**Background**

We are a field-test service. We take instruments and robot arms into deserts for space research teams, and we build our own field equipment. We need a six-wheeled planetary rover prototype. It either finds its own way with cameras or carries a customer's payload and is driven by radio.

**Goals**

- Drive at 1.2 m/s on flat ground and turn on the spot.
- Climb a 30° slope with the payload, and stand on it without power.
- Keep all six wheels on the ground with an end wheel on a 150 mm rock, or a middle wheel on a 100 mm one.
- Survive driving off a 200 mm step with the payload. Allow 750 N on one end wheel.
- Run for 2 hours at an average of 250 W, from a supply of 29 V nominal.
- One stop control ends all wheel torque and brakes every wheel, also while rolling downhill.

**Constraints**

- Volume: one rover a year.
- Transport: our crate measures 1200 x 1200 x 1200 mm inside. The rover is made ready for it by hand, without tools.
- Mass: at most 50 kg ready to drive with a payload.
- Payload: 12 kg, on two upright rods of 25.4 mm diameter, 462 mm between centres, each with a collar. It may take the place of the camera set.
- Camera set: our stereo camera (175 x 30 x 30 mm), two wide-angle cameras and their computer.
- At least 200 mm free under the body on level ground.
- Radio and satellite aerials start at least 850 mm above the ground. Each support takes a rearward snag of 100 N at its top.
- Environment: dry desert, blown sand, up to 40 °C.
- Shop: a prototype workshop with welding, woodwork, sheet-metal work, machining and printing, and the usual suppliers of castings, mouldings, stock sections, coatings and electronics.

**Design reasoning**

**What the brief asks of the structure**

- Slope: 50 kg x 9.81 x sin 30° = 245 N. Over six wheels of 150 mm radius that is 6.1 N m each.
- Drop: 750 N on an end wheel. This sizes legs, pins and wheel centres.
- Rocker: I rate it at 150 N m, which is a side's 245 N standing 0.61 m from the body pivot. Decision 3 checks the rear axle, at 0.80 m.

**1. A long wheelbase in a short crate**

A fixed chassis in 1200 mm leaves 450 mm between axles of 300 mm wheels. A 150 mm rock then tilts the line between two axles by 19.5°. With 720 mm it is 12°. I choose 720 mm in front and 800 mm behind, and fold the four end wheels up by 110°.

Before a leg is unlocked, something must carry the whole rover and keep it from tipping, or it can drop on the hands that fold the leg. So a plywood stand travels in the crate; it isn't in the model yet. Its two sides, 600 mm long, bear the body under its side walls, 250 mm above the ground, which lifts all six wheels clear. A 15 mm rim at the front and the sides keeps the body in place. With the payload off and the transport pins in, two people lift the 41.5 kg by the arms and walk it forward onto the stand. The front legs fold first and come out last. The centre of gravity then stays about 50 to 130 mm behind the body pivot, and the stand reaches from 151 mm in front of the pivot to 449 mm behind it.

**2. Six wheels down without springs**

Six contacts need six freedoms. The body has height, pitch and roll, so the linkage must add three.

- Each side has a front and a rear bogie. Both end on the middle axle and hang on two arms from the body pivot.
- If the arms were one rigid V, the three pins would form a fixed triangle and nothing could move. So the front arm turns freely on the rear arm's shaft. That gives one freedom a side, and a differential between the sides gives the last.
- A rocker with a single bogie would share the load more evenly. But its single wheel sits on a long rocker, with a fold joint of its own. Two bogies let all four legs share one fork and one knuckle.

**3. A differential that leaves room for the battery**

A gear differential would lie on the pivot axis, 395 mm up, in the middle of the body. The battery's hood starts 15 mm behind that axis and reaches up to 384 mm. A beam over the deck would block the lid. I use two wire ropes from pulley to pulley, led round behind the battery by four idlers.

150 N m / 52 mm = 2.9 kN in a 4 mm rope that breaks at 11 kN. With a side's whole weight on the rear axle it would be 196 N m and 3.8 kN. A dowel in an arc slot stops each rocker at ±20°.

**4. Legs that fold and still take a drop**

A 10 mm ring pin, 30 mm from the bogie pivot, locks each leg.

- Rear leg: 750 N x 574 mm = 430 N m, so 14.3 kN on the pin. The hardened pin is rated for 23 kN.
- Tube, 32 x 1.5 mm: 353 N m where it leaves the fork's plug, over 1047 mm³, is 337 MPa. That calls for 7075-T6, which yields near 500 MPa.
- Tubes are bonded over 50 mm plugs, and at the wheel end into a socket. A 3 mm spring pin across each joint sets the angle.

**5. Drives inside the wheels**

Chains along folding legs would need a joint at each fold, so each wheel has its own gear motor. No wheel steers. The two sides run at different speeds.

- Motor 0.22 N m x 56 x 0.9 = 11.1 N m, against 6.1 on the slope. An evenly loaded wheel slips at 82 N x 0.8 x 0.15 m = 9.8 N m. Without a payload a middle wheel carries about 97 N and slips at 11.6 N m, just over the rating but well under the 20.2 N m peak.
- 5000 / 56 = 89 rpm, or 1.4 m/s.
- The spring-applied brake holds 0.32 x 56 = 17.9 N m.
- The can round the motor is also the axle. Two 45 mm bearings, 48 mm apart, carry the wheel. In a drop the inner one takes 1.3 kN, and the reducer's shaft gets torque only.

**6. Light wheels that shed sand**

An aluminium rim of 300 x 160 x 2 mm weighs 0.81 kg. In PA12 at 2.2 mm it weighs 0.33 kg, and printing needs no mould. A hoop and twelve ribs keep the shell round, and windows in the hoop let sand out. The tread's crown lies about 105 mm inboard of the web, so a drop bends the web with 79 N m. I thicken it from 6 to 10.5 mm at the hub. Twelve glued grousers take the wear.

**7. A body that carries little**

Floor and walls are 2 mm carbon laminate, bonded with folded aluminium angles. It costs more than 3 mm phenolic laminate, but saves 1 kg on 0.9 m². A 1 mm lid of carbon saves another 0.45 kg against aluminium. Laminate is a poor seat for pivots and rope pull, so a frame of two 8 mm 7075 plates and cross tubes takes them. It lifts out whole. Each pivot shaft runs in two 30 mm bearings. A drop's 750 N alone put 2.5 kN on the outer one, and a rope's 2.9 kN put 4.0 kN on the inner one.

The camera set sits on two nose trusses and unplugs at the wall. Payload rods drop into four clips. Two 35 x 1 mm masts carry the aerials: 100 N x 557 mm / 883 mm³ = 63 MPa, and 6061-T6 yields near 240 MPa.

**8. Power, and taking it away**

- Eight by ten cells of 3.6 V and 2.6 Ah give 28.8 V and 749 Wh.
- The stop button has three contacts. One switches off the battery's MOSFETs and one the contactor. The third drops the supply of the motor controllers' gate drivers and brakes, so torque ends even while the motors feed the bus.
- That supply passes two transistors in series, so one may fail short, but it must not go unnoticed until the other fails too. Before every start the power board measures between them while both are off. Resistors hold that point at half the bus voltage; a short in the first transistor lifts it to the whole, and one in the second pulls it down to almost nothing. If the board finds either, it leaves both off and the brakes on.
- Going down 30° at full speed gives at most 245 N x 1.4 m/s = 343 W. A 3.3 ohm resistor takes 35² / 3.3 = 371 W when the cells cannot.
- The resistor is rated for only 150 W continuously. On a long descent it could overheat inside the body until its cut-out opens, and the braking current would then have nowhere to go. So while the battery board reports that the cells cannot charge, the drive board by itself holds the rover to 150 W / 245 N = 0.6 m/s for as long as the motors feed the bus. The 150 W are for 25 °C and a full heat sink. What the resistor bears on the tray at 40 °C has to be measured before release, and the speed lowered to suit.
- Two fans draw air through a filter in the floor.

**9. Cables across moving joints**

Each motor cable plugs into a sealed socket in the side wall. The end ones follow the arms with slack and run inside the legs. The middle one is tied to the front strut with a 340 mm loop; it needs 290 mm at the stops.

**Making, at one rover a year**

No piece justifies a tool.

- Hubs, cans, elbows, pulleys, shafts: turned, with related seats in one chucking where possible.
- Forks, knuckles, strut eyes, clips: milled from 7075, the forks after turning.
- Arm plates: laser-cut from 12 mm, faced to 10 mm so that the pivots keep 0.4 mm of float, then bored.
- Frame plates, tray: laser-cut flat.
- Leg and strut tubes, masts: sawn from drawn tube.
- Wheels, camera housings, battery cases, braces: PA12 powder printing, which allows ribs and pockets without draft.
- Panels, lid: routed.
- Stand: sawn from plywood and screwed.
- Bought: gear motors with brakes, bearings, seals, ropes, turnbuckles, cells, controllers, radio, cameras, connectors.

**Assembly and service**

1. Bond panels, angles and mast braces.
2. Fit clips, nose, fans, masts, stop button and electronics tray.
3. Lower in the pivot frame, then screw on the bearing housings.
4. Build each side's arms on its shaft, slide it in, and key on the pulley.
5. Pin on struts and legs with their drives, and draw in the cables.
6. Tension the ropes to 300 N with the body level.
7. Lower in the battery under its hood.
8. Bolt on the wheels, test the stop, bond in the lid's rims and corner blocks, and close the lid.

A wheel comes off with six screws. A motor plug is reached through the elbow's cover or the middle carrier's port.

**Check against the brief**

The model that follows does not yet have what I call for under folding, mass and drop. All three hold up its release.

- Crate: to be tested. Folded, it is 1198 mm wide, about 1140 long and 1188 high on its stand. One millimetre a side must also take the joints' end float and the tolerance of the printed wheels. If they use it up, the middle wheels must become narrower.
- Folding without tools: missed with a payload aboard, otherwise to be tested. Ring pins and stand need none, but the payload must come off first, and in each of its four clips a socket screw with a lock nut pinches the rod. Clamping levers must replace these screws, and the clips must hold the nuts. The pinch of 950 N then takes about 0.2 x 950 N x 4 mm = 0.8 N m, which a hand can give. Nobody may draw a ring pin before the body lies inside the stand's rim.
- Mass: missed. My budget was 36 kg without payload; the parts add up to about 40 kg, and I estimate 1.5 kg for cables and ropes. With 12 kg in place of the nose's 2.3 kg it comes to 40 + 1.5 - 2.3 + 12 = 51.2 kg, which is 1.2 kg too much. More parts must be lightened, first the front arms' 10 mm plates, until the sum stays under 50 kg with whatever the drop makes heavier.
- Speed: met, 1.4 m/s at rated motor speed.
- Turning on the spot: to be tested. Without a payload the middle wheels need a little more than their rated torque to slip.
- Slope: torque and brakes met; grip to be tested.
- Rocks: to be tested. I estimate 200 mm at an end wheel and 130 mm at a middle one.
- Drop: missed at the ropes, the stop dowels and the pivot bearings, and otherwise to be tested. Pin and tube hold on paper; nylon wheels and bonded joints are open. A blow on an end wheel can also press the middle one down with 1.9 kN, more than its web and the pivot bearings were sized for. If the rockers cannot follow the blow, 750 N x 0.8 m = 600 N m would put 11.5 kN on a rope that breaks at 11 kN. At the end of a rocker's travel it would put 14.6 kN on the stop dowel, 41 mm from the pivot, and break it. Ropes, dowels and all that carries their load must be sized anew for that moment, and the middle wheels' webs for the 1.9 kN. The pivot bearings must bear that and the 750 N together, 2.65 kN at the wheels and so about 9.5 kN on the outer bearing, as well as the rope's pull, which alone puts 4.0 x 11.5 / 2.9 = 16 kN on the inner one; this adds mass.
- Clearance: met, 238 mm under the body. The drives and the middle joints hang lower, beside the wheels.
- Running time: met. Charging stops at 32 V, so new cells hold about 85% of the 749 Wh, which lasts about 2.5 h.
- Aerials: height met, 958 mm. Mast tube met; nylon clamps and braces to be tested.
- Payload rods: bores of 25.7 mm, 462 mm apart, fit the rods as specified. Their 0.3 mm of play must also take the tolerance of the rods' spacing, which I still have to ask for. Rough driving with 12 kg is to be tested.
- Camera set: there is room for the stereo camera, two camera modules of 28 x 28 mm and a computer of 110 x 110 x 58 mm. The sizes of modules and computer are my assumption; the real ones must be asked for before the housings are printed. The stereo camera has only 0.3 mm all round in a printed recess, so its fit is to be tested, and the recess widened if it binds.
- Volume: met, as no piece needs tooling.
- Stop: to be tested, also with each of the two transistors bridged in turn, when the rover must refuse to start.
- Sand and 40 °C: to be tested.

Other trade-offs: without a payload the middle wheels carry about half the weight. Long descents are slow, at 0.6 m/s or less, when the cells are full, or too hot or cold to charge.

design.py (build123d, millimetres) builds the pieces and their assembly, and ends with product, the parts list, where each made piece names the folder of its shop programs. Its other words: bodies: what moves as one, the first standing still; joins: how the copies of a body hold; joints: a tree, each at 0 in the pose drawn; stops: copies that meet at the end of a range; loops: pins that close a linkage; couples: gears, screws, belts and cables; rolls: how it runs on the floor; cables: drawn only; order: each copy with the way it comes from, and how far; show: about six seconds of the product at work; along: threaded on before the wire is fixed; wobbles: wheels off centre; yearly: how many are made in a year; spec: the ratings, loads, sizes and flows of such a product; drives: what moves each axis; tools: tool points with their payload. Part 1 of 6:

FILE: design.py
"""Six-wheeled planetary rover prototype: skid-steered, on two four-bar bogie linkages joined by a rope differential."""

import functools
from collections import defaultdict
from math import acos, asin, atan2, cos, degrees, dist, hypot, radians, sin, sqrt, tan

from build123d import *


def polar(r, angle, about=(0, 0)):
    return (about[0] + r * cos(radians(angle)), about[1] + r * sin(radians(angle)))


def ring(r, count, start=0):
    return [polar(r, start + 360 * k / count) for k in range(count)]


def corners(x, y):
    return [(i * x, j * y) for i in (-1, 1) for j in (-1, 1)]


UP, DOWN = (0, 0, 1), (0, 0, -1)
PITCH = {3: 0.5, 4: 0.7, 5: 0.8, 6: 1, 8: 1.25}
CLEARANCE = {3: 3.4, 4: 4.5, 5: 5.5, 6: 6.6}
SUNK_HEAD = 2.24  # head of an ISO 10642 screw, in thread diameters
DRILL_POINT = 118
LEAD = 0.5  # lead-in chamfer
GLUE = 0.1  # bond line
PLAY = 0.1
SEAT_GRIP = 0.02  # of a ball bearing in aluminium
PIN_GRIP, BUSH_GRIP, RUBBER_GRIP = 0.01, 0.04, 0.6  # by how much a shaft or dowel, a plain bush and a rubber plug are larger than their holes


def hole(at, along, d, depth, **how):
    """A hole from a face into the metal. how: through, tap, ream, sink (diameter of a countersink), seat (diameter and depth of a counterbore)."""
    return dict(at=tuple(at), along=tuple(along), d=d, depth=depth, **how)


# ---- wheels
WHEEL_D, WHEEL_W, WHEEL_WALL = 300, 160, 2.2
HOOP_AT, HOOP_R, HOOP_T, HOOP_LIP = 26, 98, 2.5, (2, 8)  # a hoop inside the rim keeps the nylon shell round
DRAIN_R, DRAIN_D = 118, 50  # from this radius out, a window in the hoop behind each ridge lets sand, stones and water run to the rim
SPOKE_T, SPOKE_EDGE = 2, [(38, 113), (47, 108), (106, 108), (130, 90)]  # a rib behind each scallop stiffens the dish: radius, from the rim
GROUSERS, VALLEY_R = 12, 124
RIDGE_R, STRIP_T, STRIP_L = 2.5, 2.5, 124
STRIP_H = (18, 18, 16, 8)  # the flanks narrow towards the shoulder
STRIP_GAP = 0.15
STRIP_HOLES = [(12, 10), (27, 10), (41, 9), (54, 8), (66, 7)]  # from the rim, diameter
CROWN_AT, CROWN_R = 10, 650
SHOULDER_R, CREST_R = 50, 90
DISH = [(72, 155), (48, 136), (45, 119)]  # lip, throat and floor of the recess: radius, from the rim
WEB_T = 6
NAVE_R, NAVE_IN, NAVE_OUT = 36, 1, 3.5  # from this radius the nylon web thickens on both faces to where hub and plate clamp it
NAVE_T = NAVE_IN + WEB_T + NAVE_OUT
RIDGE_CENTRE = WHEEL_D / 2 - RIDGE_R - STRIP_T
AXLE_Z = RIDGE_CENTRE * cos(radians(180 / GROUSERS)) + RIDGE_R + STRIP_T  # it stands on two grousers

# ---- wheel drive, measured outward from the joint between elbow and can
END_DRIVE_X, MID_DRIVE_X = 448, 465  # with its legs folded, the rover goes into a box of 1.2 m
CAN_D = 62
CAN_FLANGE, CAN_BORE, CAN_WALL, CAN_L = 5, 40.5, 73, 78
SPIGOT_D, SPIGOT_L = 47.5, 6
ORING_D, ORING_CORD, ORING_AT, ORING_GROOVE = 45, 1.5, -3, 2.1
TIE_R, TIES = 26.8, 6
MOTOR_D, MOTOR_L, MOTOR_SHAFT = 40, 56, 6
BRAKE_D, BRAKE_L = 39, 14
REDUCER_L, REDUCER_PILOT, REDUCER_R, RATIO = 52, 22, 16, 56
OUTPUT_D, OUTPUT_END, OUTPUT_KEY, OUTPUT_KEY_AT = 12, 97, (4, 16, 2.5, 1.8), 88  # DIN 6885 key: width, length, depth in shaft and hub
MOTOR_FACE = CAN_WALL - REDUCER_L
MOTOR_BACK = MOTOR_FACE - MOTOR_L
BRAKE_BACK = MOTOR_BACK - BRAKE_L
MOTOR_SOCKET, MOTOR_MOUTH, PLUG_PIN, PLUG_BODY, PLUG_OUTLET = 12, 4, (8, 6), 11.5, 9  # the socket's block on the brake opens sideways
PLUG_AT = BRAKE_BACK - MOTOR_SOCKET / 2
HUB_BEARING, HUB_BEARINGS_AT = (45, 58, 7), (18, 66)  # 6809
SEAL = (48, 58, 7)
CIRCLIP_T, CIRCLIP_W, CIRCLIP_GROOVE = 1.5, 2.3, (43.8, 1.6)  # snap ring SW 45: it has no lugs, and bears on the inner ring alone
SKIRT_BORE, SKIRT_END, SLEEVE_BORE, SLEEVE_FLANGE = 59.6, 9, 56, (72, 5)
HUB_START, HUB_FLANGE, HUB_RIM, HUB_FACE, HUB_END = 76, 79, 83, 86, 101
HUB_BORE, HUB_SCREW_R = OUTPUT_D + PLAY, 33
HUB_D, HUB_PILOT, HUB_BOLT_R, HUB_BOLTS, HUB_PLATE_T = 46, 20, 17.5, 6, 3
RIM_AT = HUB_FACE + NAVE_IN + WEB_T - DISH[-1][1]
ELBOW_D, ELBOW_BAND, ELBOW_TAPER = 56, 15, 28
SOCKET_FLOOR, SOCKET_WALL, PASSAGE_D = 16, 3, 25  # the tube ends past the axle
COVER_L, COVER_WRAP, COVER_T, COVER_AT = 36, 80, 1, -51
ELBOW_SCREWS_AT, ELBOW_SCREWS = -48, range(30, 360, 60)  # six round each elbow; the two beside the window hold the cover
COVER_SCREWS = [a for a in ELBOW_SCREWS if abs(a - 180) < COVER_WRAP / 2]
WINDOW, WINDOW_R, WINDOW_FLOOR = (24, 16), 4, 8
BAY_D, BAY_AT = 16, 13  # beside the passage, down to the tube's axis: the cable moves into it while its plug is drawn back
MOTOR_TORQUE, MOTOR_PEAK, MOTOR_RPM, REDUCER_YIELD, BRAKE_TORQUE = 0.22, 0.4, 5000, 0.9, 0.32

# ---- linkage
FRONT_Y, REAR_Y, PIVOT_Z = -720, 800, 395
FRONT_X, REAR_X = 376, 361  # the planes of the two bogies
LEG_SLOPE, STRUT_SLOPE = 14, 28
TUBE_D, TUBE_WALL, OVERLAP = 32, 1.5, 50
PLUG_D, PLUG_BORE = TUBE_D - 2 * TUBE_WALL - 2 * GLUE, 25
ROOT_BORE, ROOT_STEP = 22, 20  # the plugs of fork and knuckle are thicker so far past their collars, where they carry the leg's whole moment
CABLE_SLOT = (26, 14)  # in the end of a leg's tube
CLOCK_D, CLOCK_AT, ELBOW_CLOCK_AT, ELBOW_CLOCK_L = 3, OVERLAP / 2, 12, 50  # a spring pin across each bonded joint sets its angle
DROP_LOAD = 750
LOCK, LOCK_D, PIN_D, PIN_SEAT = 30, 10, 10, 12
FORK_R, FORK_W, FORK_GAP = 17, 39.6, 15
FORK_D, FORK_SLOT, FORK_BLOCK, FORK_COLLAR, NOTCH_W = 45, 41, 46, 56, 9
FOLD = 110  # past the upright, so that a folded leg lies on its heel
KNUCKLE_FLOOR, KNUCKLE_BLOCK, KNUCKLE_COLLAR, TONGUE_NOSE = 38, 46, 50, 10.5
KNUCKLE_PIVOT = polar(LOCK, LEG_SLOPE + STRUT_SLOPE)
FOLDED_LOCK, LOBE_R = polar(LOCK, 180 + LEG_SLOPE + STRUT_SLOPE - FOLD, KNUCKLE_PIVOT), 9  # takes the ring pin when the leg is folded
EYE_D, EYE_THIN, EYE_THICK, EYE_NECK, EYE_COLLAR = 46, 6.7, 21.3, 26, 32
EYE_BORE, EYE_BOLT_R, STUB_D = 23, 17, 20
EYE_BUSH = (STUB_D, EYE_BORE, 11.5, 30, 1.5)  # bore, outside, length, flange, its thickness
PIN_BUSH = (PIN_D, PIN_SEAT, 9, 18, 1)
BOGIE_PINS, PIN_SHIM = {"front": 65, "rear": 95}, 1.3  # lengths of the shoulders; a shim ring at each end leaves 0.4 of float
CAP_T = 5
CARRIER_FACE = FRONT_X + EYE_THICK - MID_DRIVE_X
CARRIER_STEP = CARRIER_FACE - EYE_THICK - EYE_THIN + 0.3
CARRIER_END = REAR_X - EYE_THICK - EYE_BUSH[4] - PLAY - MID_DRIVE_X
CARRIER_PORT, CARRIER_ROOM, CARRIER_FLOOR, CARRIER_PASSAGE = 14, 44, 50, 62


def bogie(span):
    """For an end axle that far from the middle one: the lock pin and the pivot (out from the middle, height), and the lengths of leg and strut up to the lock pin."""
    out = span * tan(radians(LEG_SLOPE)) / (tan(radians(LEG_SLOPE)) + tan(radians(STRUT_SLOPE)))
    lock = (out, AXLE_Z + out * tan(radians(STRUT_SLOPE)))
    return lock, polar(LOCK, 180 - LEG_SLOPE, lock), (span - out) / cos(radians(LEG_SLOPE)), out / cos(radians(STRUT_SLOPE))


FRONT_LOCK, FRONT_PIVOT, FRONT_LEG, FRONT_STRUT = bogie(-FRONT_Y)
REAR_LOCK, REAR_PIVOT, REAR_LEG, REAR_STRUT = bogie(REAR_Y)
FRONT_ARM, REAR_ARM = (hypot(y, PIVOT_Z - z) for y, z in (FRONT_PIVOT, REAR_PIVOT))
FRONT_DROOP, REAR_DROOP = (degrees(atan2(PIVOT_Z - z, y)) for y, z in (FRONT_PIVOT, REAR_PIVOT))
FRONT_LEG_ROOM, REAR_LEG_ROOM = (leg + LOCK - FORK_COLLAR + SOCKET_FLOOR for leg in (FRONT_LEG, REAR_LEG))  # between the fittings; each tube is cut to the whole millimetre under it
FRONT_STRUT_ROOM, REAR_STRUT_ROOM = (strut - KNUCKLE_COLLAR - EYE_COLLAR for strut in (FRONT_STRUT, REAR_STRUT))

PLATE_T, PLATE_STOCK, BOSS_R, TIP_R, CHORD, RUNG = 10, 12, 28, 16, 8, 12  # the plates are faced to size
RUNGS = [(0.32, -12), (0.56, -9), (0.78, -7)]  # share of the arm's length, height of the spacer
FRONT_GAP, REAR_GAP, SPACER_D, SPACER_TAP = 42, 72, 10, 12
HORN_KNEE, HORN_TIP, HORN_R, HORN_PIN_D = (-52, -72), (-40, -114), 14, 12  # back and up from the body pivot
REAR_INNER = FRONT_X - REAR_GAP / 2 - PLATE_T
REAR_OUTER = FRONT_X + REAR_GAP / 2
HUB_TUBE_D, HUB_TUBE_SEAT = 42, 39
ARM_BUSH = (30, 34, 26, 42, 2)
END_FLOAT = 0.4
HUB_TUBE_L = REAR_GAP - 2 * ARM_BUSH[4] - END_FLOAT
TRANSPORT, TRANSPORT_PIN = (58, -20), 8  # on the front arm: a pin through the horn locks the scissor for the box
TRANSPORT_D = TRANSPORT_PIN + 2 * PLAY
ROCK = 20


def bearing_of(a, b):
    return degrees(atan2(b[1] - a[1], b[0] - a[0]))


def apex(a, b, from_a, from_b):
    """The point at these distances from a and b, to the right of the line from a to b."""
    base = dist(a, b)
    return polar(from_a, bearing_of(a, b) - degrees(acos((from_a ** 2 + base ** 2 - from_b ** 2) / (2 * from_a * base))), a)


# Each side is a kite of four pins. It shuts until the front arm lies on the horn's pin, and opens until the middle carrier meets the horn.
# All six wheels stay down with an end wheel 200 up or down, or a middle wheel 130; beyond that a wheel lifts.
KITE_TOP, KITE_FRONT, KITE_FOOT = (0, PIVOT_Z), (-FRONT_PIVOT[0], FRONT_PIVOT[1]), (0, AXLE_Z)
FRONT_LINK, REAR_LINK = dist(KITE_FRONT, KITE_FOOT), dist(REAR_PIVOT, KITE_FOOT)
RAISED_FOOT = apex((HORN_TIP[0], PIVOT_Z + HORN_TIP[1]), REAR_PIVOT, HORN_R + ELBOW_D / 2, REAR_LINK)
SCISSOR_OPEN = bearing_of(KITE_TOP, apex(KITE_TOP, RAISED_FOOT, FRONT_ARM, FRONT_LINK)) - bearing_of(KITE_TOP, KITE_FRONT)
SCISSOR_SHUT = degrees(atan2(-HORN_TIP[1], -HORN_TIP[0]) - asin((BOSS_R + HORN_PIN_D / 2) / hypot(*HORN_TIP))) - FRONT_DROOP


def bogie_swing(scissor):
    """How far the front (-1) and the rear (1) bogie have turned on their arms."""
    front = polar(FRONT_ARM, bearing_of(KITE_TOP, KITE_FRONT) + scissor, KITE_TOP)
    foot = apex(front, REAR_PIVOT, FRONT_LINK, REAR_LINK)
    return {-1: bearing_of(front, foot) - bearing_of(KITE_FRONT, KITE_FOOT) - scissor, 1: bearing_of(foot, REAR_PIVOT) - bearing_of(KITE_FOOT, REAR_PIVOT)}


# ---- body
BODY_W, BODY_FRONT, BODY_REAR, FLOOR_Z, DECK_Z = 542, -151, 563, 241, 464
WALL, LID_T = 2, 1
SEAM, SEAM_T, EDGE_R = 27, 0.8, 6
BODY_L, BODY_Y, HALF_W = BODY_REAR - BODY_FRONT, (BODY_REAR + BODY_FRONT) / 2, BODY_W / 2
WALL_TOP, INSIDE_X, INSIDE_Z = DECK_Z - LID_T, HALF_W - WALL, FLOOR_Z + WALL
WALL_FOOT = FLOOR_Z + EDGE_R
RIM, BLOCK = 15, 24
SIDE_RIM, END_RIM, LID_RIB, CROSS_RIB = (RIM, RIM, 1.5), (25, RIM, 2), (20, 20, 1.5), (15, 15, 1.5)  # angles: level leg, upright leg, wall
RIB_GAP, CROSS_RIB_L, FLOOR_RIBS = 1.5, 460, (-14, 140)
GASKET_W, GASKET_T, GASKET_ROOM = 12, 6, 4  # soft foam, squeezed by a third
CAP_TAIL = 8
RIM_Z = WALL_TOP - GASKET_ROOM
LID_SCREWS = corners(INSIDE_X - BLOCK / 2, BODY_L / 2 - WALL - BLOCK / 2)
GLAND_D, SIDE_SOCKETS, SIDE_SOCKET_Z = 16, {"front": (40, 180), "middle": (67, -135), "rear": (94, -90)}, 310  # place, and heading of the plug
NOSE_SOCKETS, NOSE_SOCKET_Z, CHARGE_SOCKET, PACK_SWITCH_AT = (-20, 20), 428, (20, 400), (-20, 400)
MAST_GLANDS = [(200, 415), (78, 425)]
FAN, FAN_T, FAN_FLANGE, FAN_HOLES, FANS_X, FAN_Z = 60, 25, 4, 25, (-75, 130), 375
GRILLE = [(-21, 32), (-14, 46), (-7, 52), (0, 54), (7, 52), (14, 46), (21, 32)]  # offset and length of each slot
GRILLE_W = 4.5
INLET, INLET_Y, INLET_PITCH, FILTER_T = (260, 70), -85, 14, 6
FILTER, CAGE_WALL, CAGE_BOLT = (INLET[0] + 16, INLET[1] + 8), 2, 146

# ---- body pivot and differential
SHAFT_D, SHAFT_END_D, SHAFT_BORE, SHAFT_MOUTH, SHAFT_SHOULDER, FINE = 30, 27, 16, 21, 34, 1.5
FLANGE_T, FLANGE_BOLT_R = 6, 22
NUT_T, NUT_D = 10, 56
SHAFT_WEB = 3  # keeps dust out of the body
PIVOT_BEARING, HOUSING_IN, HOUSING_OUT = (30, 47, 9), 250, 312  # 6906
HOUSING_D, HOUSING_FLANGE, HOUSING_BOLT_R = 56, (76, 5), 33
ROPE_X, ROPE_R, ROPE_D, GROOVE_W = 234, 52, 4, 4.4  # galvanised 7 x 19 rope that breaks at 11 kN, and carries 2.9 kN at the rocker's rated moment
PULLEY_D, PULLEY_W, PULLEY_BOSS, PULLEY_KEY = 115, 14, 41, (8, 22, 4, 3.3)  # DIN 6885 key
PULLEY_WINDOWS, PULLEY_WINDOW_D = [polar(33.5, s * a) for s in (-1, 1) for a in (50, 100, 152)], 24
NIPPLE_D, NIPPLE_L, NIPPLE_ANGLE, NIPPLE_WAY = 8, 16, 135, 35  # its bore runs on from the groove in line with the rope
STOP_R, STOP_D, STOP_L, STOP_SEAT = 41, 10, 40, 9.98  # the dowel is pressed in with retaining compound
SHAFT_IN = ROPE_X - PULLEY_W / 2 - NUT_T
SHAFT_OUT = REAR_OUTER + PLATE_T + NUT_T - 2
KEY_X = HOUSING_IN - PULLEY_KEY[1] / 2
FRAME_T, FRAME_R = 8, 48
FRAME_X = INSIDE_X - FRAME_T
FRAME_TOP, FRAME_FRONT = RIM_Z - PIVOT_Z, BODY_FRONT + WALL + BLOCK + 0.5
FRAME_WINDOWS, FRAME_SLOTS = [((-50, 24), 26), ((-16, -46), 18)], [(-88, FRAME_R, 12), (120, 180, 8)]  # place and diameter; ends and height under the top edge
FRAME_TIE = (120, 0)  # a screw through the side wall passes on the body's pitching moment
CROSS_TUBES, CROSS_D, CROSS_WALL, CROSS_PLUG = [(-72, 34), (-22, -68)], 20, 1, (3, 20)
IDLER_Y, IDLER_R, IDLER_W, IDLER_PIN = 120, 32, 12.5, (10, 25)
IDLER_D, IDLER_RIM, IDLER_HUB, IDLER_WINDOWS, IDLER_WINDOW_D = 70, 8, 22, ring(20, 6), 14
IDLER_X = ROPE_X - IDLER_R
BRACKET_T, BRACKET_NOSE, BRACKET_FOOT, BRACKET_REACH = 12, 11, 15, FRAME_X - IDLER_X
BRACKET_BOLTS = (0, BRACKET_REACH)  # behind the idler; the rope's pull is in line with the second, and with the tube that it holds
BRACKET_WINDOWS = [((33, 5), 20), ((14, 24), 14)]  # drilled: place and diameter
BRACKET_Z = ROPE_R - (IDLER_W + BRACKET_T) / 2
KEEPER = polar(IDLER_D / 2 + 2.5, 135, (BRACKET_REACH, 0))  # a screw beside the rim keeps a slack rope in its groove
IDLER_TUBES = [(IDLER_Y + BRACKET_REACH, s * BRACKET_Z) for s in (-1, 1)]
FRAME_REAR = IDLER_Y + BRACKET_REACH + BRACKET_NOSE
CROSS_L, IDLER_TUBE_L = (2 * (FRAME_X - foot - CROSS_PLUG[0]) for foot in (0, BRACKET_FOOT))

# ---- nose, in a frame that starts on the front wall at the top of the shelf and tips down
SHELF_Z, NOSE_TIP = 414, 3
TRUSS_X, TRUSS_T, TRUSS_L, TRUSS_H, TRUSS_BAR, TRUSS_WEB = 109, 8, 221, 145, 14, 7
TRUSS_APEX, TRUSS_BOLTS, TRUSS_EAR = 91, (7, 136), (10, 8)
TRUSS_RECESS = (130, 8, 2)  # in both faces of the top bar: length, height, depth
SHELF_T, SHELF_FRONT, SHELF_BAR, SHELF_SIDE, SHELF_CORNER, SHELF_BOLTS = 12, -256, 13, 16, 80, (-48, -193)
BOX_W, BOX_FRONT, BOX_REAR, BOX_H, BOX_WALL, BOX_RIM = 232, -282, -80, 105, 2.5, 10
BOX_BOLTS = [(-60, SHELF_FRONT + SHELF_BAR / 2), (60, SHELF_FRONT + SHELF_BAR / 2), (0, -98)]
VENTS, VENT_W, VENT_PITCH, VENT_LEAN, VENT_FIELD = 9, 11, 19.5, 20, (172, 76)
SCREEN_T, SCREEN_BOLT = 2, 68
BOX_Y, VENT_Z = (BOX_FRONT + BOX_REAR) / 2, 50
BOX_PORT = (44, 14, 30)  # width, height and level of the cable port
FACE_T, FACE_BOLTS = 2.5, [(x, z) for x in (-103, 103) for z in (23, 81)]
FACE_Y = BOX_FRONT - FACE_T
STEREO, STEREO_Z, STEREO_BASE, STEREO_BOLT, BEZEL = (175, 30, 30), 82, 120, 35, 4.5
CHIN_W, CHIN_Y, CHIN_H, CHEEK = 92, -338, 58, 58
CHEEK_CENTRE = polar(CHEEK / 2, 45, (CHIN_W / 2, CHIN_Y))
POD, POD_T, POD_BOLT, LENS_D, MODULE = 50, 18, 17, 26, 28
COMPUTER, COMPUTER_Y, COMPUTER_BOLT = (110, 110, 58), -170, 48
CANISTER_D, CANISTER_WALL, CANISTER_FRONT, CANISTER_L, CANISTER_Z, CANISTER_LID = 70, 1, -234, 190, -55, (2, 8)
SADDLE_W, SADDLE_Y, SADDLE_BOLTS = 28, (-215, -70), (-208, -78)
STRAPS, STRAP_W, STRAP_T = [(-176, -22), (-152, 12), (-108, 0)], 4.6, 1.3  # place and lean of each cable tie

# ---- fittings on the body
CLIP_X, CLIP_Z, CLIP_D, CLIP_H, CLIP_OUT, CLIP_MOUTH, CLIP_EAR, CLIP_BOLT = 231, (284, 397), 33, 16, 21, 16, 48, 6.5
CLIP_BORE, CLIP_LEAD, CLIP_W, CLIP_PINCH = 25.4 + 0.3, 1.5, 23, 42  # a rod of 1 inch with its play
CLIP_TRAVEL, CLIP_SLEEVE_D = 0.8, 8  # each ear closes 0.6 to meet the rod, pinches it with 950 N over the rest, and then seats on a sleeve round the screw
CLIP_SLEEVE_L = CLIP_MOUTH - 2 * CLIP_TRAVEL
BACKING, BACKING_T = (30, 150), 3
PANEL, PANEL_X, PANEL_Z, PANEL_BOLTS = (58, 74, 4), 182, 315, corners(24, 32)
POWER_SOCKET, DATA_SOCKET, ROUND_SOCKET = (32, 9, 24), (28, 8, 8), (28, 22, -16)  # sizes, and height over the panel's middle
MAST_X, MAST_OFF, MAST_D, MAST_WALL, MAST_FOOT = 236, 24, 35, 1, 268
MAST_TOP, AERIAL_L = 950, 220
MAST_Y = BODY_REAR + MAST_OFF
CLAMP_Z, CLAMP_H, CLAMP_D, CLAMP_FOOT, CLAMP_BOLTS, CLAMP_PINCH, CLAMP_EAR, CLAMP_SLIT = (283, 383), 20, 45, 21, (-48, -30), 27, 7, 125
BRACE_X, BRACE_DEEP, BRACE_T, BRACE_BACK, BRACE_BAND, BRACE_SIDE = 172, 28, 3, 4, 26, 40
PIN_PARK, PIN_PARK_TURN = (-21, -15), 148  # the transport pin waits in the foot of a mast clamp
STOP_X, STOP_OFF, STOP_BOX, STOP_Z, STOP_BOLTS = -197, 23, (42, 46, 64), 462, (-30, 15.5)
ACTION_AT, ACTION, ACTION_FOOT = (-240, -110), (59, 22, 41), 28

# ---- battery and electronics
CELL_D, CELL_L, CELL_PITCH, CELL_COLUMNS, CELL_ROWS = 18.4, 65, 19.8, 16, 5
CELLS = [((i - (CELL_COLUMNS - 1) / 2) * CELL_PITCH, (j - (CELL_ROWS - 1) / 2) * CELL_PITCH) for i in range(CELL_COLUMNS) for j in range(CELL_ROWS)]
PACK = (CELL_COLUMNS * CELL_PITCH + 2, CELL_ROWS * CELL_PITCH + 2)
PACK_Y, PACK_WALL, TAB_T, SHEET_T, HOLDER_T = 68, 2, 0.3, 0.5, 6
PACK_EARS = corners(120, PACK[1] / 2 + PACK_WALL + 4)
PACK_H = PACK_WALL + CELL_L + 2 * TAB_T + SHEET_T
PACK_LID_T, BOARD_T, BOSS_H = 3, 1.6, 7
LID_RIBS, LID_RIB_H = (-100, -20, 25, 90), 3
PACK_TOP = INSIDE_Z + PACK_H + PACK_LID_T
PLATES_X = [2 * CELL_PITCH * (min(max(k, 0.5), 7.5) - 4) for k in range(9)]  # from minus to plus; the odd ones lie underneath
BAR_W, BAR_T, BAR_START, BAR_END, BAR_BOLT, BAR_TOP = 12, 1.5, -40, 38, 14, 21  # a copper bar on each terminal plate, with its end bent up through the lid
BARS_X = (PLATES_X[0], PLATES_X[-1])
TAP_Y, TAP_D, TAP_FUSE = -46, 3, (2.4, 7)
TAP_PORTS = [(x, TAP_Y) for x in PLATES_X[1:]]
SENSED_CELL, THERMISTOR = 25, (0.8, 12, 30)  # thickness, height, degrees round the cell
FUSE, FUSE_X, FUSE_BOLT, FUSE_PAD = (32, 74, 22), 112, 12, 3  # the pad keeps its screws away from the cells
HOOD_H, HOOD_T, HOOD_FOOT = 70, 1, 3
HOOD_PORT, HOOD_PORT_AT = (144, 11.5), (6, 62)  # the leads leave at the top, between the two ropes
HOOD_VENTS, HOOD_VENT, HOOD_VENT_PITCH = 18, (44, 3), 8  # narrower than a rope, and on the side away from the ropes
TRAY, TRAY_T, TRAY_Y, TRAY_LEG = (470, 340), 1.5, 358, 12
TRAY_LEGS = [(x, y) for x in (-140, 140) for y in (-160, 40, 160)]
TRAY_TOP = INSIDE_Z + TRAY_LEG + TRAY_T
STANDOFF = 8
BOARDS = {"Battery board": (150, 86), "Power board": (130, 190), "Drive board": (90, 64)}
BOARD_AT = {"Battery board": (-5, 0), "Power board": (0, -68), "Drive board": (-185, 112)}
BOARD_CORNER = 3
BOARD_HOLES = {name: corners(w / 2 - 5, h / 2 - 5) for name, (w, h) in BOARDS.items()}
BOARD_HOLES["Power board"] += [(-60, 1), (60, 1), (0, -90), (0, 90)]
CONTROLLER, CONTROLLERS_Y, RUN_SOCKET = (64, 52, 18), (-130, -68, -6), 18
UNITS = {"Satellite receiver": ((44, 64, 20), (-95, 112)), "Converter": ((64, 74, 30), (-10, 112)), "Ethernet switch": ((64, 90, 24), (85, 112)), "Radio": ((56, 84, 22), (190, 112))}
CONTROLLERS = [(s * 190, y) for s in (1, -1) for y in CONTROLLERS_Y]
UNIT_BOLT = 18
CONTACTOR, CONTACTOR_AT, CONTACTOR_TAPS, CONTACTOR_POSTS = (64, 40, 36), (102, -148), [(-24, 0), (24, 0)], (18, -7)
BRAKING_OHMS, RESISTOR, RESISTOR_AT = 3.3, (47.5, 97.7, 24.1), (-111, -62)  # aluminium-clad, size 150; it takes 370 W at 35 V, and a slope of 30 degrees gives at most 343 at full speed
RESISTOR_FLANGE, RESISTOR_BODY, RESISTOR_HOLES, RESISTOR_TAG = 3.7, 26.4, corners(18.5, 29), 12
BUS_X, BUS_Y = 56, (-62, -20, 22, 64)  # the power board's outlets, on both edges
TERMINALS = {"pack plus": (55, -26), "pack minus": (-55, -26), "out plus": (55, 26), "out minus": (-55, 26), "in plus": (16, -76), "in minus": (-16, -76)}  # M5 posts on the battery and power boards
POST_H, PIN_PITCH = 10, 2.5
HEADERS = {"taps": (-22, -36), "stop": (-30, 36), "link": (-12, 36), "coil": (30, 36), "charge": (17, -37), "drive supply": (-28, 24), "can": (-8, -25), "drive link": (-28, -25), "ethernet": (30, 0),
           "pack switch": (14, 37), "may charge out": (1, 36), "may charge in": (-48, -86), "run contact": (11, 86), "resistor": (-20, 73)}
RUN_X, RUN_Y = (26, 37, 48), 86  # the power board's outlets of the run rail, on both sides

# ---- holes
CAN_HOLES = [*(hole((*p, CAN_FLANGE), DOWN, CLEARANCE[3], CAN_FLANGE, through=True) for p in ring(TIE_R, TIES, 30)),
             *(hole((*p, CAN_L), DOWN, CLEARANCE[4], CAN_L - CAN_WALL, through=True, sink=9) for p in ring(REDUCER_R, 4))]
SLEEVE_HOLES = [hole((*p, HUB_FLANGE), DOWN, 3, SLEEVE_FLANGE[1], through=True, tap=True) for p in ring(HUB_SCREW_R, HUB_BOLTS, 30)]
HUB_HOLES = [*(hole((*p, HUB_FACE), DOWN, 4, HUB_FACE - HUB_FLANGE, through=True, tap=True) for p in ring(HUB_BOLT_R, HUB_BOLTS)),
             *(hole((*p, HUB_RIM), DOWN, CLEARANCE[3], HUB_RIM - HUB_FLANGE, through=True) for p in ring(HUB_SCREW_R, HUB_BOLTS, 30))]
TIE_HOLES = [hole((*p, 0), DOWN, 3, 8, tap=True) for p in ring(TIE_R, TIES, 30)]


def cover_holes(r, d, angles=COVER_SCREWS, **how):
    return [hole((*polar(r, a), ELBOW_SCREWS_AT), (*polar(-1, a), 0), d, r - SPIGOT_D / 2 + 0.5, through=True, **how) for a in angles]


def elbow_holes(reach):
    return [*TIE_HOLES, *cover_holes(ELBOW_D / 2, 3, ELBOW_SCREWS, tap=True), *(hole((ELBOW_CLOCK_AT, s * ELBOW_D / 2, -reach), (0, -s, 0), CLOCK_D, ELBOW_D / 4, through=True) for s in (-1, 1))]


def clock_hole(x, d=TUBE_D, along=DOWN):
    return hole((x, -along[1] * d / 2, -along[2] * d / 2), along, CLOCK_D, d, through=True)


CARRIER_HOLES = [*(hole((*p, CARRIER_FACE), UP, 4, 10, tap=True) for p in ring(EYE_BOLT_R, 4, 45)), hole((0, 0, CARRIER_END), UP, 6, 14, tap=True)]
EYE_BOLT_SEAT = 11
EYE_HOLES = [hole((*p, -EYE_THIN), UP, CLEARANCE[4], EYE_THIN + EYE_THICK, through=True, seat=(8, EYE_BOLT_SEAT)) for p in ring(EYE_BOLT_R, 4, 45)]
FORK_HOLES = [hole((0, 0, FORK_W / 2), DOWN, PIN_SEAT, FORK_W, through=True, ream=True), hole((LOCK, 0, FORK_W / 2), DOWN, LOCK_D + PLAY, FORK_W, through=True, ream=True)]
TONGUE_W = FORK_GAP - 2 * PLAY
KNUCKLE_HOLES = [hole((*KNUCKLE_PIVOT, TONGUE_W / 2), DOWN, PIN_SEAT, TONGUE_W, through=True, ream=True),
                 *(hole((*p, TONGUE_W / 2), DOWN, LOCK_D + PLAY, TONGUE_W, through=True, ream=True) for p in ((0, 0), FOLDED_LOCK))]
HORN_PIN_AT, HORN_KNEE_AT = (polar(hypot(*p), degrees(atan2(p[1], p[0])) + REAR_DROOP) for p in (HORN_TIP, HORN_KNEE))
HORN_TRANSPORT = polar(hypot(*TRANSPORT), 180 - bearing_of((0, 0), TRANSPORT) + FRONT_DROOP + REAR_DROOP)


def arm_holes(length):
    return [hole((length, 0, PLATE_T), DOWN, PIN_D, PLATE_T, through=True, ream=True), *(hole((share * length, y, PLATE_T), DOWN, CLEARANCE[4], PLATE_T, through=True) for share, y in RUNGS)]


FRONT_PLATE_HOLES = [*arm_holes(FRONT_ARM), hole((*TRANSPORT, PLATE_T), DOWN, TRANSPORT_D, PLATE_T, through=True, ream=True)]
REAR_HOLES = [*arm_holes(REAR_ARM), hole((*HORN_PIN_AT, PLATE_T), DOWN, CLEARANCE[6], PLATE_T, through=True)]
REAR_OUTER_HOLES = [*REAR_HOLES, hole((*HORN_TRANSPORT, PLATE_T), DOWN, TRANSPORT_D, PLATE_T, through=True, ream=True)]
REAR_INNER_HOLES = [*REAR_HOLES, *(hole((*p, PLATE_T), DOWN, 5, PLATE_T, through=True, tap=True) for p in ring(FLANGE_BOLT_R, 6, REAR_DROOP + 30))]
SHAFT_HOLES = [hole((*p, REAR_INNER), DOWN, CLEARANCE[5], FLANGE_T, through=True) for p in ring(FLANGE_BOLT_R, 6, 30)]
NUT_HOLES = [*(hole((*polar(NUT_D / 2, a), NUT_T / 2), (*polar(-1, a), 0), 4, 5) for a in (0, 180)),  # for a pin spanner
             hole((0, -NUT_D / 2, NUT_T / 2), (0, 1, 0), 4, (NUT_D - SHAFT_END_D) / 2 + 1, through=True, tap=True)]  # for the screw that locks it
HOUSING_HOLES = [hole((*p, HALF_W + HOUSING_FLANGE[1]), DOWN, CLEARANCE[4], HOUSING_FLANGE[1], through=True) for p in ring(HOUSING_BOLT_R, 6, 30)]
PULLEY_HOLES = [hole((STOP_R, 0, PULLEY_W / 2), DOWN, STOP_SEAT, PULLEY_W, through=True, ream=True), *(hole((*p, PULLEY_W / 2), DOWN, PULLEY_WINDOW_D, PULLEY_W, through=True) for p in PULLEY_WINDOWS)]
IDLER_HOLES = [hole((*p, IDLER_W / 2), DOWN, IDLER_WINDOW_D, IDLER_W, through=True) for p in IDLER_WINDOWS]
FRAME_BOLTS = [*CROSS_TUBES, *((IDLER_Y, s * BRACKET_Z) for s in (-1, 1))]


def frame_holes(side):
    return [*(hole((side * y, z, FRAME_T), DOWN, CLEARANCE[6], FRAME_T, through=True, sink=13.5) for y, z in FRAME_BOLTS + IDLER_TUBES),
            *(hole((*p, FRAME_T), DOWN, 4, FRAME_T, through=True, tap=True) for p in ring(HOUSING_BOLT_R, 6, 30)),
            hole((side * FRAME_TIE[0], FRAME_TIE[1], FRAME_T), DOWN, 6, FRAME_T, through=True, tap=True)]


BRACKET_HOLES = [hole((0, BRACKET_BOLTS[0], BRACKET_T / 2), (1, 0, 0), 6, 14, tap=True), hole((0, BRACKET_BOLTS[1], BRACKET_T / 2), (1, 0, 0), CLEARANCE[6], BRACKET_FOOT, through=True),
                 hole((BRACKET_REACH, 0, BRACKET_T), DOWN, IDLER_PIN[0], BRACKET_T, through=True, ream=True), hole((*KEEPER, BRACKET_T), DOWN, 4, BRACKET_T, through=True, tap=True),
                 *(hole((*at, BRACKET_T), DOWN, d, BRACKET_T, through=True) for at, d in BRACKET_WINDOWS)]
TRUSS_SHELF_BOLTS = [polar(hypot(y, SHELF_T / 2), -NOSE_TIP - degrees(atan2(SHELF_T / 2, -y))) for y in SHELF_BOLTS]
TRUSS_HOLES = [*(hole((0, -z, TRUSS_T / 2), (1, 0, 0), 4, 8, tap=True) for z in TRUSS_BOLTS), *(hole((*p, TRUSS_T), DOWN, CLEARANCE[4], TRUSS_T, through=True) for p in TRUSS_SHELF_BOLTS)]
SHELF_HOLES = [*(hole((s * TRUSS_X, y, -SHELF_T / 2), (-s, 0, 0), 4, 9, tap=True) for s in (-1, 1) for y in SHELF_BOLTS),
               *(hole((*p, 0), DOWN, 4, SHELF_T, through=True, tap=True) for p in (*BOX_BOLTS, *((0, y) for y in SADDLE_BOLTS)))]
CLIP_HOLES = [*(hole((s * CLIP_BOLT, 0, CLIP_H / 2), (0, 1, 0), 3, 6, tap=True) for s in (-1, 1)), hole((CLIP_W / 2, CLIP_PINCH, CLIP_H / 2), (-1, 0, 0), CLEARANCE[4], CLIP_W, through=True)]


# ---- sketches and cutters that many pieces share
def outline(points, plane=Plane.XY):
    """A polygon; a third number at a corner chamfers it."""
    path = []
    for k, p in enumerate(points):
        if len(p) == 2:
            path.append(p)
            continue
        for q in (points[k - 1], points[(k + 1) % len(points)]):
            t = p[2] / hypot(q[0] - p[0], q[1] - p[1])
            path.append((p[0] + t * (q[0] - p[0]), p[1] + t * (q[1] - p[1])))
    if sum(a[0] * b[1] - a[1] * b[0] for a, b in zip(path, path[1:] + path[:1])) < 0:
        path.reverse()
    with BuildSketch(plane) as sketch:
        Polygon(*path, align=None)
    return sketch.sketch


def section(points):
    """Half the section of a round piece: radius and height."""
    return outline(points, Plane.XZ)


def wrap(*circles):
    """The outline of a belt drawn round circles (x, y, radius), listed against the clock."""
    normals = []
    for a, b in zip(circles, circles[1:] + circles[:1]):
        normals.append(degrees(atan2(b[1] - a[1], b[0] - a[0]) - acos((a[2] - b[2]) / hypot(b[0] - a[0], b[1] - a[1]))))
    with BuildSketch() as sketch:
        with BuildLine():
            for k, c in enumerate(circles):
                following = circles[(k + 1) % len(circles)]
                if c[2]:
                    CenterArc(c[:2], c[2], normals[k - 1], (normals[k] - normals[k - 1]) % 360)
                Line(polar(c[2], normals[k], c), polar(following[2], normals[k], following))
        make_face()
    return sketch.sketch


def cut_holes(d, places):
    with BuildSketch() as sketch:
        with Locations(*places):
            Circle(d / 2)
    return sketch.sketch


def window(points, margin, radius):
    """The opening that stays between bars along the sides of a convex polygon, with round corners."""
    with BuildSketch() as sketch:
        add(outline(points))
        offset(amount=-margin, kind=Kind.INTERSECTION)
        fillet(sketch.vertices(), radius)
    return sketch.sketch


def drills(holes):
    """The room that drills, taps and countersinks leave."""
    cutters = []
    for h in holes:
        r, depth = h["d"] / 2, h["depth"]
        if "sink" in h:
            mouth = [(0, 0), (h["sink"] / 2, 0), (r, h["sink"] / 2 - r)]
        elif "seat" in h:
            mouth = [(0, 0), (h["seat"][0] / 2, 0), (h["seat"][0] / 2, h["seat"][1]), (r, h["seat"][1])]
        else:
            mouth = [(0, 0), (r, 0)]
        foot = [(r, depth)]
        if h.get("tap") and not h.get("through"):
            r, depth = r - PITCH[h["d"]] / 2, depth + 3 * PITCH[h["d"]]
            foot += [(r, h["depth"]), (r, depth)]
        foot.append((0, depth if h.get("through") else depth + r / tan(radians(DRILL_POINT / 2))))
        cutters.append(Plane(h["at"], z_dir=h["along"]) * Solid.revolve(section(mouth + foot).face(), 360, Axis.Z))
    return cutters


def rod(d, start, end):
    start, end = Vector(start), Vector(end)
    return Solid.make_cylinder(d / 2, (end - start).length, Plane(start, z_dir=end - start))


def slab(x, y, z):
    """A block between two values of each coordinate."""
    return Solid.make_box(abs(x[1] - x[0]), abs(y[1] - y[0]), abs(z[1] - z[0]), Plane((min(x), min(y), min(z))))


LOW = (Align.CENTER, Align.CENTER, Align.MIN)
HIGH = (Align.CENTER, Align.CENTER, Align.MAX)
CUT = Mode.SUBTRACT


# ================================================================ wheel
def crown(s):
    """How far the ridges have fallen, s from the rim."""
    return (s - CROWN_AT) ** 2 / (2 * CROWN_R)


def scallop(s):
    """The tread s from the rim: the radius at which a ridge's round lies, and the distance and radius of the scallop beside it."""
    ridge, valley = RIDGE_CENTRE - crown(s), VALLEY_R - 0.7 * crown(s)
    centre = (ridge ** 2 - (valley - RIDGE_R) ** 2) / (2 * (ridge * cos(radians(180 / GROUSERS)) - valley + RIDGE_R))
    return ridge, centre, centre - valley


def flank(s, skin, side=1):
    """Where the ridge on the x axis runs into the scallop on one side, on a skin that far outside the shell."""
    ridge, centre, _ = scallop(s)
    cx, cy = polar(centre, side * 180 / GROUSERS)
    return polar(RIDGE_R + skin, degrees(atan2(cy, cx - ridge)), (ridge, 0))


def turned_by(p, angle):
    return polar(hypot(*p), degrees(atan2(p[1], p[0])) + angle)


def tread_outside(s):
    ridge, centre, radius = scallop(s)
    step = 360 / GROUSERS
    with BuildSketch(Plane.XY.offset(s)) as sketch:
        with BuildLine():
            for a in (k * step for k in range(GROUSERS)):
                ThreePointArc(turned_by(flank(s, 0, -1), a), polar(ridge + RIDGE_R, a), turned_by(flank(s, 0), a))
                ThreePointArc(turned_by(flank(s, 0), a), polar(centre - radius, a + step / 2), turned_by(flank(s, 0, -1), a + step))
        make_face()
    return sketch.sketch


def tread_inside(s):
    _, centre, radius = scallop(s)
    step = 360 / GROUSERS
    cx, cy = polar(centre, step / 2)
    cusp = (cx - sqrt((radius + WHEEL_WALL) ** 2 - (cy - LEAD) ** 2), LEAD)
    with BuildSketch(Plane.XY.offset(s)) as sketch:
        with BuildLine():
            for a in (k * step for k in range(GROUSERS)):
                Line(turned_by((cusp[0], -LEAD), a), turned_by(cusp, a))
                ThreePointArc(turned_by(cusp, a), polar(centre - radius - WHEEL_WALL, a + step / 2), turned_by((cusp[0], -LEAD), a + step))
        make_face()
    return sketch.sketch


def sidewall(wall, web):
    """The round shoulder and the dished centre, wall inside the wheel's skin."""
    about, r = (CREST_R, WHEEL_W - SHOULDER_R), SHOULDER_R - wall
    (lip_r, lip_s), (throat_r, throat_s), (floor_r, floor_s) = DISH
    lip = (lip_r + 0.6 * wall, lip_s - 0.8 * wall)
    with BuildSketch(Plane.XZ) as sketch:
        with BuildLine():
            Polyline(lip, (throat_r + wall, throat_s - wall / 2), (floor_r + wall, floor_s - web), (0, floor_s - web), (0, -5), (WHEEL_D, -5), (WHEEL_D, about[1]), polar(r, 0, about))
            shoulder = CenterArc(about, r, 0, 90)
            TangentArc(shoulder @ 1, lip, tangent=(-1, 0))
        make_face()
    return sketch.sketch


def make_wheel_shell():
    stations = [k * STRIP_L / 3 for k in range(5)]
    lip_r, lip_s = HOOP_R + HOOP_LIP[0], HOOP_AT + HOOP_LIP[1]
    spoke = [*SPOKE_EDGE, (WHEEL_D, SPOKE_EDGE[-1][1]), (WHEEL_D, WHEEL_W), (SPOKE_EDGE[0][0], WHEEL_W)]
    web_in, web_out = DISH[-1][1] - WEB_T, DISH[-1][1]
    with BuildPart() as hoop:
        revolve(section([(HOOP_R, HOOP_AT), (WHEEL_D, HOOP_AT), (WHEEL_D, HOOP_AT + HOOP_T), (lip_r, HOOP_AT + HOOP_T), (lip_r, lip_s), (HOOP_R, lip_s)]), Axis.Z)
        with BuildSketch():
            with PolarLocations(DRAIN_R + DRAIN_D / 2, GROUSERS):
                Circle(DRAIN_D / 2)
        extrude(amount=lip_s, mode=CUT)
    with BuildPart() as room:
        loft([tread_inside(s) for s in (-1, *stations[1:])])
        revolve(sidewall(WHEEL_WALL, WEB_T), Axis.Z, mode=Mode.INTERSECT)
        add(hoop.part, mode=CUT)
        for k in range(GROUSERS):
            extrude(outline(spoke, Plane.XZ.rotated((0, 0, (k + 0.5) * 360 / GROUSERS))), SPOKE_T / 2, both=True, mode=CUT)
    with BuildPart() as shell:
        loft([tread_outside(s) for s in stations])
        revolve(sidewall(0, 0), Axis.Z, mode=Mode.INTERSECT)
        add(room.part, mode=CUT)
        revolve(section([(0, web_in - NAVE_IN), (HUB_D / 2, web_in - NAVE_IN), (NAVE_R, web_in), (NAVE_R, web_out), (HUB_D / 2, web_out + NAVE_OUT), (0, web_out + NAVE_OUT)]), Axis.Z)
        with BuildSketch():
            Circle(HUB_PILOT / 2 + 0.15)
            with PolarLocations(HUB_BOLT_R, HUB_BOLTS):
                Circle(CLEARANCE[4] / 2)
        extrude(amount=WHEEL_W, mode=CUT)
    return shell.part

def strip_section(s, high):
    ridge, centre, radius = scallop(s)
    about = polar(centre, 180 / GROUSERS)
    top = degrees(atan2(-about[1], ridge - about[0]))
    foot = top - degrees((high - RIDGE_R) / radius)
    flip = lambda p: (p[0], -p[1])
    with BuildSketch(Plane.XY.offset(s)) as sketch:
        with BuildLine():
            for skin in (STRIP_GAP, STRIP_T):
                side = [flank(s, skin), polar(radius - skin, (top + foot) / 2, about), polar(radius - skin, foot, about)]
                ThreePointArc(flip(side[0]), (ridge + RIDGE_R + skin, 0), side[0])
                ThreePointArc(*side)
                ThreePointArc(*map(flip, side))
            hem = [polar(radius - skin, foot, about) for skin in (STRIP_GAP, STRIP_T)]
            Line(*hem)
            Line(*map(flip, hem))
        make_face()
    return sketch.sketch


def make_plain_grouser():
    with BuildPart() as strip:
        loft([strip_section(k * STRIP_L / 3, high) for k, high in enumerate(STRIP_H)])
    return strip.part


def make_holed_grouser():
    with BuildPart() as strip:
        add(make_plain_grouser())
        with BuildSketch(Plane.XZ):
            for s, d in STRIP_HOLES:
                with Locations((RIDGE_CENTRE - crown(s) - 4.5, s)):
                    Circle(d / 2)
        extrude(amount=20, both=True, mode=CUT)
    return strip.part


def make_hub_plate():
    with BuildPart() as plate:
        with BuildSketch():
            Circle(HUB_D / 2)
            Circle(HUB_PILOT / 2 + 0.15, mode=CUT)
            with PolarLocations(HUB_BOLT_R, HUB_BOLTS):
                Circle(CLEARANCE[4] / 2, mode=CUT)
        extrude(amount=HUB_PLATE_T)
    return plate.part


# ================================================================ wheel drive
SEAL_AT = HUB_BEARINGS_AT[0] - SEAL[2]
SPACER_AT = HUB_BEARINGS_AT[0] + HUB_BEARING[2]
CIRCLIP_AT = HUB_BEARINGS_AT[1] + HUB_BEARING[2] + PLAY / 2


def make_hub():
    """Carries the wheel on the sleeve's end, bedded in liquid gasket; its bore is loose on the reducer's shaft, which gives it torque only"""
    bore, recess, spigot, rim = HUB_BORE / 2, HUB_BEARING[0] / 2 + 1, HUB_BEARING[1] / 2 - 0.03, SLEEVE_FLANGE[0] / 2
    with BuildPart() as hub:
        revolve(section([(bore, HUB_FLANGE, LEAD), (recess, HUB_FLANGE), (recess, HUB_START, LEAD), (spigot, HUB_START, LEAD), (spigot, HUB_FLANGE), (rim, HUB_FLANGE), (rim, HUB_RIM), (HUB_D / 2, HUB_RIM),
                         (HUB_D / 2, HUB_FACE, LEAD), (HUB_PILOT / 2, HUB_FACE), (HUB_PILOT / 2, HUB_END, LEAD), (bore, HUB_END, LEAD)]), Axis.Z)
        add(slab((0, OUTPUT_D / 2 + OUTPUT_KEY[3]), (-OUTPUT_KEY[0] / 2, OUTPUT_KEY[0] / 2), (HUB_START, HUB_END)), mode=CUT)
        add(drills(HUB_HOLES), mode=CUT)
    return hub.part


def make_hub_sleeve():
    """Turns round the can on two bearings; its skirt covers the can's screws and shields the seal."""
    seat, start, (flange, thick) = (HUB_BEARING[1] - SEAT_GRIP) / 2, CAN_FLANGE + 0.5, SLEEVE_FLANGE
    with BuildPart() as part:
        revolve(section([(SKIRT_BORE / 2, start, 0.3), (CAN_D / 2, start, 0.3), (CAN_D / 2, HUB_FLANGE - thick), (flange / 2, HUB_FLANGE - thick, LEAD), (flange / 2, HUB_FLANGE, LEAD), (seat, HUB_FLANGE, LEAD),
                         (seat, HUB_BEARINGS_AT[1]), (SLEEVE_BORE / 2, HUB_BEARINGS_AT[1]), (SLEEVE_BORE / 2, SPACER_AT), (seat, SPACER_AT), (seat, SKIRT_END, LEAD), (SKIRT_BORE / 2, SKIRT_END)]), Axis.Z)
        add(drills(SLEEVE_HOLES), mode=CUT)
    return part.part


def make_hub_spacer():
    # between the inner rings
    return sleeve(HUB_BEARING[0] + 0.2, SEAL[0], HUB_BEARINGS_AT[1] - SPACER_AT)


def make_drive_can():
    """Holds the gear motor, and is the wheel's axle: the bearings' inner rings slide on up to the land of the seal."""
    spigot, seat, land, groove = SPIGOT_D / 2 - 0.03, HUB_BEARING[0] / 2 - 0.005, SEAL[0] / 2, CIRCLIP_GROOVE[0] / 2
    o_ring, clip = (ORING_AT - ORING_GROOVE / 2, ORING_AT + ORING_GROOVE / 2), (CIRCLIP_AT, CIRCLIP_AT + CIRCLIP_GROOVE[1])
    with BuildPart() as can:
        revolve(section([(CAN_BORE / 2, -SPIGOT_L, LEAD), (spigot, -SPIGOT_L, LEAD), (spigot, o_ring[0]), (ORING_D / 2, o_ring[0]), (ORING_D / 2, o_ring[1]), (spigot, o_ring[1]), (spigot, 0),
                         (CAN_D / 2, 0, LEAD), (CAN_D / 2, CAN_FLANGE, LEAD), (land, CAN_FLANGE), (land, HUB_BEARINGS_AT[0], 0.3), (seat, HUB_BEARINGS_AT[0]),
                         (seat, clip[0]), (groove, clip[0]), (groove, clip[1]), (seat, clip[1]), (seat, CAN_L, LEAD), (REDUCER_PILOT / 2, CAN_L, LEAD), (REDUCER_PILOT / 2, CAN_WALL, LEAD), (CAN_BORE / 2, CAN_WALL)]), Axis.Z)
        add(drills(CAN_HOLES), mode=CUT)
    return can.part


def drive_mouth(room):
    """The end that elbow and carrier share, from the floor of the motor's room round to the foot of the taper."""
    return [(SPIGOT_D / 2, -room), (SPIGOT_D / 2, 0, LEAD), (CAN_D / 2, 0, LEAD), (CAN_D / 2, -ELBOW_BAND), (ELBOW_D / 2, -ELBOW_TAPER)]


def elbow_passage(reach):
    return reach - TUBE_D / 4


def elbow_room(reach):
    return reach - TUBE_D / 2 - SOCKET_WALL


def elbow_blank(reach):
    passage, room = elbow_passage(reach), elbow_room(reach)
    with BuildPart() as blank:
        revolve(section([(0, -passage), (PASSAGE_D / 2, -passage), (PASSAGE_D / 2, -room), *drive_mouth(room), (ELBOW_D / 2, -reach), (0, -reach)]), Axis.Z)
        with Locations((0, 0, -reach)):
            Sphere(ELBOW_D / 2, arc_size2=0, align=HIGH)
    return blank.part


def elbow(reach):
    """Holds the drive; the leg's tube enters the dome from +x, reach behind the can. The window lies in line with the motor's socket."""
    with BuildPart() as part:
        add(elbow_blank(reach))
        add(rod(TUBE_D + 2 * GLUE, (-SOCKET_FLOOR, 0, -reach), (ELBOW_D, 0, -reach)), mode=CUT)
        with BuildSketch(Plane.YZ.offset(-WINDOW_FLOOR)):
            with Locations((0, PLUG_AT)):
                RectangleRounded(*WINDOW, WINDOW_R, rotation=90)
        extrude(amount=-ELBOW_D, mode=CUT)
        with BuildSketch():
            SlotCenterPoint((-BAY_AT / 2, 0), (0, 0), BAY_D)
        extrude(amount=-reach, mode=CUT)
        add(drills(elbow_holes(reach)), mode=CUT)
    return part.part


def make_front_elbow():
    return elbow(END_DRIVE_X - FRONT_X)


def make_rear_elbow():
    return elbow(END_DRIVE_X - REAR_X)


def make_elbow_cover():
    """Rolled to the elbow, and bedded in liquid gasket over the window through which the motor is plugged in."""
    r, ends = ELBOW_D / 2, (COVER_AT - COVER_L / 2, COVER_AT + COVER_L / 2)
    with BuildPart() as cover:
        revolve(outline([(r, ends[0]), (r + COVER_T, ends[0]), (r + COVER_T, ends[1]), (r, ends[1])], Plane.XZ.rotated((0, 0, 180 - COVER_WRAP / 2))), Axis.Z, COVER_WRAP)
        add(drills(cover_holes(r + COVER_T, CLEARANCE[3])), mode=CUT)
    return cover.part


def carrier_blank():
    brake = CAN_BORE / 2
    with BuildPart() as blank:
        revolve(section([(0, -CARRIER_PASSAGE), (PASSAGE_D / 2, -CARRIER_PASSAGE), (PASSAGE_D / 2, -CARRIER_FLOOR), (brake, -CARRIER_FLOOR), (brake, -CARRIER_ROOM), *drive_mouth(CARRIER_ROOM),
                         (ELBOW_D / 2, -CARRIER_PASSAGE - 1), (EYE_D / 2, CARRIER_FACE), (EYE_BORE / 2 - 0.02, CARRIER_FACE), (EYE_BORE / 2 - 0.02, CARRIER_STEP, LEAD),
                         (STUB_D / 2 - 0.03, CARRIER_STEP), (STUB_D / 2 - 0.03, CARRIER_END, LEAD), (0, CARRIER_END)]), Axis.Z)
    return blank.part


def make_middle_carrier():
    """The port lies in line with the motor's socket."""
    with BuildPart() as carrier:
        add(carrier_blank())
        add(rod(CARRIER_PORT, (0, 0, PLUG_AT), (ELBOW_D, 0, PLUG_AT)), mode=CUT)
        add(drills(TIE_HOLES + CARRIER_HOLES), mode=CUT)
    return carrier.part


def make_axle_cap():
    with BuildPart() as cap:
        revolve(section([(CLEARANCE[6] / 2, 0), (EYE_D / 2, 0, LEAD), (EYE_D / 2, CAP_T, 1), (CLEARANCE[6] / 2, CAP_T)]), Axis.Z)
    return cap.part


# ================================================================ bogies
def tube(d, wall, length):
    with BuildPart() as part:
        with BuildSketch(Plane.YZ):
            Circle(d / 2)
            Circle(d / 2 - wall, mode=CUT)
        extrude(amount=length)
    return part.part


def leg_holes(room):
    return [clock_hole(SOCKET_FLOOR + ELBOW_CLOCK_AT - room % 1, along=(0, -1, 0)), clock_hole(int(room) - CLOCK_AT)]


def strut_holes(room):
    return [clock_hole(CLOCK_AT), clock_hole(room - CLOCK_AT)]


def leg_tube(room):
    with BuildPart() as part:
        add(tube(TUBE_D, TUBE_WALL, int(room)))
        with BuildSketch():
            SlotOverall(2 * CABLE_SLOT[0], CABLE_SLOT[1])
        extrude(amount=TUBE_D, mode=CUT)
        add(drills(leg_holes(room)), mode=CUT)
    return part.part


def strut_tube(room):
    with BuildPart() as part:
        add(tube(TUBE_D, TUBE_WALL, int(room)))
        add(drills(strut_holes(room)), mode=CUT)
    return part.part


def make_front_leg_tube():
    return leg_tube(FRONT_LEG_ROOM)


def make_rear_leg_tube():
    return leg_tube(REAR_LEG_ROOM)


def make_front_strut_tube():
    return strut_tube(FRONT_STRUT_ROOM)


def make_rear_strut_tube():
    return strut_tube(REAR_STRUT_ROOM)


def tube_plug(block, collar, d):
    """Half the section of a collar and of the plug that is bonded into a tube, along x."""
    return outline([(block, 0), (block, d / 2), (collar, d / 2), (collar, PLUG_D / 2), (collar + OVERLAP, PLUG_D / 2, LEAD), (collar + OVERLAP, 0)])


def plug_bore(start, collar):
    return rod(PLUG_BORE, (start, 0, 0), (collar + OVERLAP, 0, 0))


def fork_blank():
    with BuildPart() as blank:
        revolve(outline([(-FORK_R, 0), (-FORK_R, FORK_D / 2), (FORK_BLOCK, FORK_D / 2), (FORK_COLLAR - 1, TUBE_D / 2 + LEAD), (FORK_COLLAR - 1, 0)]), Axis.X)
        revolve(tube_plug(FORK_COLLAR - 1, FORK_COLLAR, TUBE_D + 2 * LEAD), Axis.X)
        add(rod(ROOT_BORE, (FORK_COLLAR - 5, 0, 0), (FORK_COLLAR + OVERLAP, 0, 0)), mode=CUT)
        add(plug_bore(FORK_COLLAR + ROOT_STEP, FORK_COLLAR), mode=CUT)
    return blank.part
